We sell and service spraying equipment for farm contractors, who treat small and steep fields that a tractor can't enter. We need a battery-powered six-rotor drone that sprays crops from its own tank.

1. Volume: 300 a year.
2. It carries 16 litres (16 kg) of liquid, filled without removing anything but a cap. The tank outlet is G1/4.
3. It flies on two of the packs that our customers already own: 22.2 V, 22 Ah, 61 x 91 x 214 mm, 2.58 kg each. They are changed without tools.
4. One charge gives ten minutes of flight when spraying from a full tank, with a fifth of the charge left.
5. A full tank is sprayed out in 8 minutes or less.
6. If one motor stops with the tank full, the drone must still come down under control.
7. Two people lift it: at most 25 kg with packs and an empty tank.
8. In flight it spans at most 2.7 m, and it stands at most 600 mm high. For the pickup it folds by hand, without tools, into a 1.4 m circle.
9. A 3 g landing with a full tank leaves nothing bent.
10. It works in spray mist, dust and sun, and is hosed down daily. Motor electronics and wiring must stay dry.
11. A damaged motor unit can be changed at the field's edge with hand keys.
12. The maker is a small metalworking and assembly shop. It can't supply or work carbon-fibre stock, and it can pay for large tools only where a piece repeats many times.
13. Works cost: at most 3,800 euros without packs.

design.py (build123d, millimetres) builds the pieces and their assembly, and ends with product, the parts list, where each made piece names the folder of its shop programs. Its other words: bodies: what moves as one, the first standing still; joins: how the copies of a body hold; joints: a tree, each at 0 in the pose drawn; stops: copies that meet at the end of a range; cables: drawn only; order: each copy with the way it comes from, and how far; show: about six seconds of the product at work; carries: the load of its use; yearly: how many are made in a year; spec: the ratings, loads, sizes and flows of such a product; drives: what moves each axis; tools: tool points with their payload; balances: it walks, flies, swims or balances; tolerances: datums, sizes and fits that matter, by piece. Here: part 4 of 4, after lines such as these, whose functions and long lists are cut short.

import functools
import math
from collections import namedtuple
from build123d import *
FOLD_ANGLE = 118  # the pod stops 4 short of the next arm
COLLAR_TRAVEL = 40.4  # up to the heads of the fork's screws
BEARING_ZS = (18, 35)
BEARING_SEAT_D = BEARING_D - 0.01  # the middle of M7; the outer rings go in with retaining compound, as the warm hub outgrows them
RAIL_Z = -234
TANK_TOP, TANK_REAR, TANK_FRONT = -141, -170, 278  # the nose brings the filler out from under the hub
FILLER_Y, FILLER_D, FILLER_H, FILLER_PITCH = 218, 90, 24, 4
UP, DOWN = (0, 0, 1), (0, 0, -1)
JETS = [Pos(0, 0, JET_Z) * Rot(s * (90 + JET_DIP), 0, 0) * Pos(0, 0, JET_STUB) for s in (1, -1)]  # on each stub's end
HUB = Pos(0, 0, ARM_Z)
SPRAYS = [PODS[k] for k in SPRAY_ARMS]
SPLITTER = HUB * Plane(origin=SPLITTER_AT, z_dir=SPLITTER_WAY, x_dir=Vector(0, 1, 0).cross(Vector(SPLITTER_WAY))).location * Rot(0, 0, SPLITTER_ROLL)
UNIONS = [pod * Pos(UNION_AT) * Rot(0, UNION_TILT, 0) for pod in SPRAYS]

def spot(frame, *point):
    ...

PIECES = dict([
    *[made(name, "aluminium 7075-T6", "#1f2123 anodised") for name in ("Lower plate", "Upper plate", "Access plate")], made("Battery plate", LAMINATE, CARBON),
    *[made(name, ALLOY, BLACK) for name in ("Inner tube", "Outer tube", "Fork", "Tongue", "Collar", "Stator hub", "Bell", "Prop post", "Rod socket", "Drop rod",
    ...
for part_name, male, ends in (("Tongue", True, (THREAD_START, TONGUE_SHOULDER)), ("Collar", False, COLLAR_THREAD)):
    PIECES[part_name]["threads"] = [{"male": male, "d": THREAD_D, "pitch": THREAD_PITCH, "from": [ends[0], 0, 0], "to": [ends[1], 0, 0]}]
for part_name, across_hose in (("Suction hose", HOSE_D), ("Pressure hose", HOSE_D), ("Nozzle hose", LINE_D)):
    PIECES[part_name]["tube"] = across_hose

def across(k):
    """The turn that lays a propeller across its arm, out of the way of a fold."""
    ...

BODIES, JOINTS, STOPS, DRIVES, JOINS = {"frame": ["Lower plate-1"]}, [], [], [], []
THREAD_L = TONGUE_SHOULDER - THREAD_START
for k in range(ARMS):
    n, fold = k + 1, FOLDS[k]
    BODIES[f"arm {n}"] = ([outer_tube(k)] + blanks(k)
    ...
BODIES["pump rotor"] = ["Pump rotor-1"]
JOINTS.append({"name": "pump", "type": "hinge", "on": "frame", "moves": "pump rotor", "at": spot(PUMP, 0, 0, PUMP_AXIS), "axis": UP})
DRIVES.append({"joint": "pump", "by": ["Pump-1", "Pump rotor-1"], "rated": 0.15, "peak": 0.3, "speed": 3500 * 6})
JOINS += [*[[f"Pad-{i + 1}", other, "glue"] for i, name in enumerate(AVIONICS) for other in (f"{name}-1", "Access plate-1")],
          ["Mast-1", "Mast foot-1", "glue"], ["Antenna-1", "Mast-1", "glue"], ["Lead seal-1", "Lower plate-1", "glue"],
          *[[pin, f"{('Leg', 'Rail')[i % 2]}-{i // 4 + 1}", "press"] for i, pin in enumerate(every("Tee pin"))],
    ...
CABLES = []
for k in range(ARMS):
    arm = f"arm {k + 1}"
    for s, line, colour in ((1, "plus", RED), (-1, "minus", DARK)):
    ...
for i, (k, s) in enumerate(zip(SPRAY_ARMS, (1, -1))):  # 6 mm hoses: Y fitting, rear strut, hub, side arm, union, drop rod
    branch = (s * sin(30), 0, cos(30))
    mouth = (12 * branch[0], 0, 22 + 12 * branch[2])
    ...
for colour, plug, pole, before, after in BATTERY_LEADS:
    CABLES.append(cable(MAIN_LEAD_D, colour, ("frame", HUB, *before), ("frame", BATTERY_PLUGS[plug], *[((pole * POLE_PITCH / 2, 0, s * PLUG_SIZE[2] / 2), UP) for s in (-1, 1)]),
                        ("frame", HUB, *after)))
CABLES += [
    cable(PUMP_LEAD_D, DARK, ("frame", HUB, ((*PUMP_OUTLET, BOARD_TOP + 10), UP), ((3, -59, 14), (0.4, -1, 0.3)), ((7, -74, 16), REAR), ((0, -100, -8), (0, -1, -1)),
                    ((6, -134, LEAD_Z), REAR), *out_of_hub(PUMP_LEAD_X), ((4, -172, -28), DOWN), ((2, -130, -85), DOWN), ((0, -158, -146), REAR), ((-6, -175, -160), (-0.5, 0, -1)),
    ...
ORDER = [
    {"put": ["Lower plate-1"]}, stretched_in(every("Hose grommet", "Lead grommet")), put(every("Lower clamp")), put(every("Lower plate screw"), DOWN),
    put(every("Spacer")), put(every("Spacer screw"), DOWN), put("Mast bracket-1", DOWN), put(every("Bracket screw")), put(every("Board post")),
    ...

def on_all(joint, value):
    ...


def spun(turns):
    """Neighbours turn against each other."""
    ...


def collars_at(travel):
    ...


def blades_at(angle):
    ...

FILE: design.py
product = {
    "name": "Six-rotor crop sprayer, 16 litres",
    "yearly": 300,
    "pieces": PIECES, "bodies": BODIES, "joins": JOINS, "joints": JOINTS, "stops": STOPS, "drives": DRIVES, "cables": CABLES, "order": ORDER,
    "tools": [{"on": "Tank-1", "at": spot(HUB, 0, 0, RAIL_Z), "payload_kg": 16}],
    "carries": [{"on": ["Tank-1"], "newtons": 160}],
    "balances": True,
    "tolerances": {"Stator hub": {"features": [{"at": [0, 0, BEARING_ZS[1]], "d": BEARING_SEAT_D, "size": "JS7", "ra": 0.8}]}},
    "show": [{"light": True, "seconds": 0.3}, {"move": spun(1), "seconds": 1},
             {"move": {**spun(6), "pump": 3600}, "seconds": 3, "steady": True},
             {"move": {**on_all("rotor", lambda k: spun(6)[f"rotor {k + 1}"] + across(k)), **collars_at(THREAD_L)}, "seconds": 1},
             {"move": {**blades_at(70), **collars_at(COLLAR_TRAVEL)}, "seconds": 0.7}, {"move": on_all("fold", FOLD_ANGLE), "seconds": 1.5}],
    "spec": {"grams": 19600,
             "volts": 44.4, "watts": 4500, "run_hours": 0.17, "mates": [["Sump bush-1", "G1/4"]],
             "loads": [{"on": "Bell-1", "newtons": 147, "way": UP},  # a rotor's full thrust
                       {"on": "Tank-1", "newtons": 690, "way": DOWN},  # full tank and packs in a landing at 3 g
                       {"in": "Nozzle body-1", "bar": 4.5}],  # where the pump's bypass opens
             "flows": [{"of": "water", "bar": 0.05, "in": spot(HUB, 0, FILLER_Y, TANK_TOP), "out": spot(SPLITTER, 0, 0, 20), "bore": 4},
                       *[{"of": "water", "bar": 3.5, "in": spot(union, 0, 0, 12), "out": spot(pod * jet, 0, 0, 5), "bore": 2.5}
                         for union, pod in zip(UNIONS, SPRAYS) for jet in JETS]]},
}
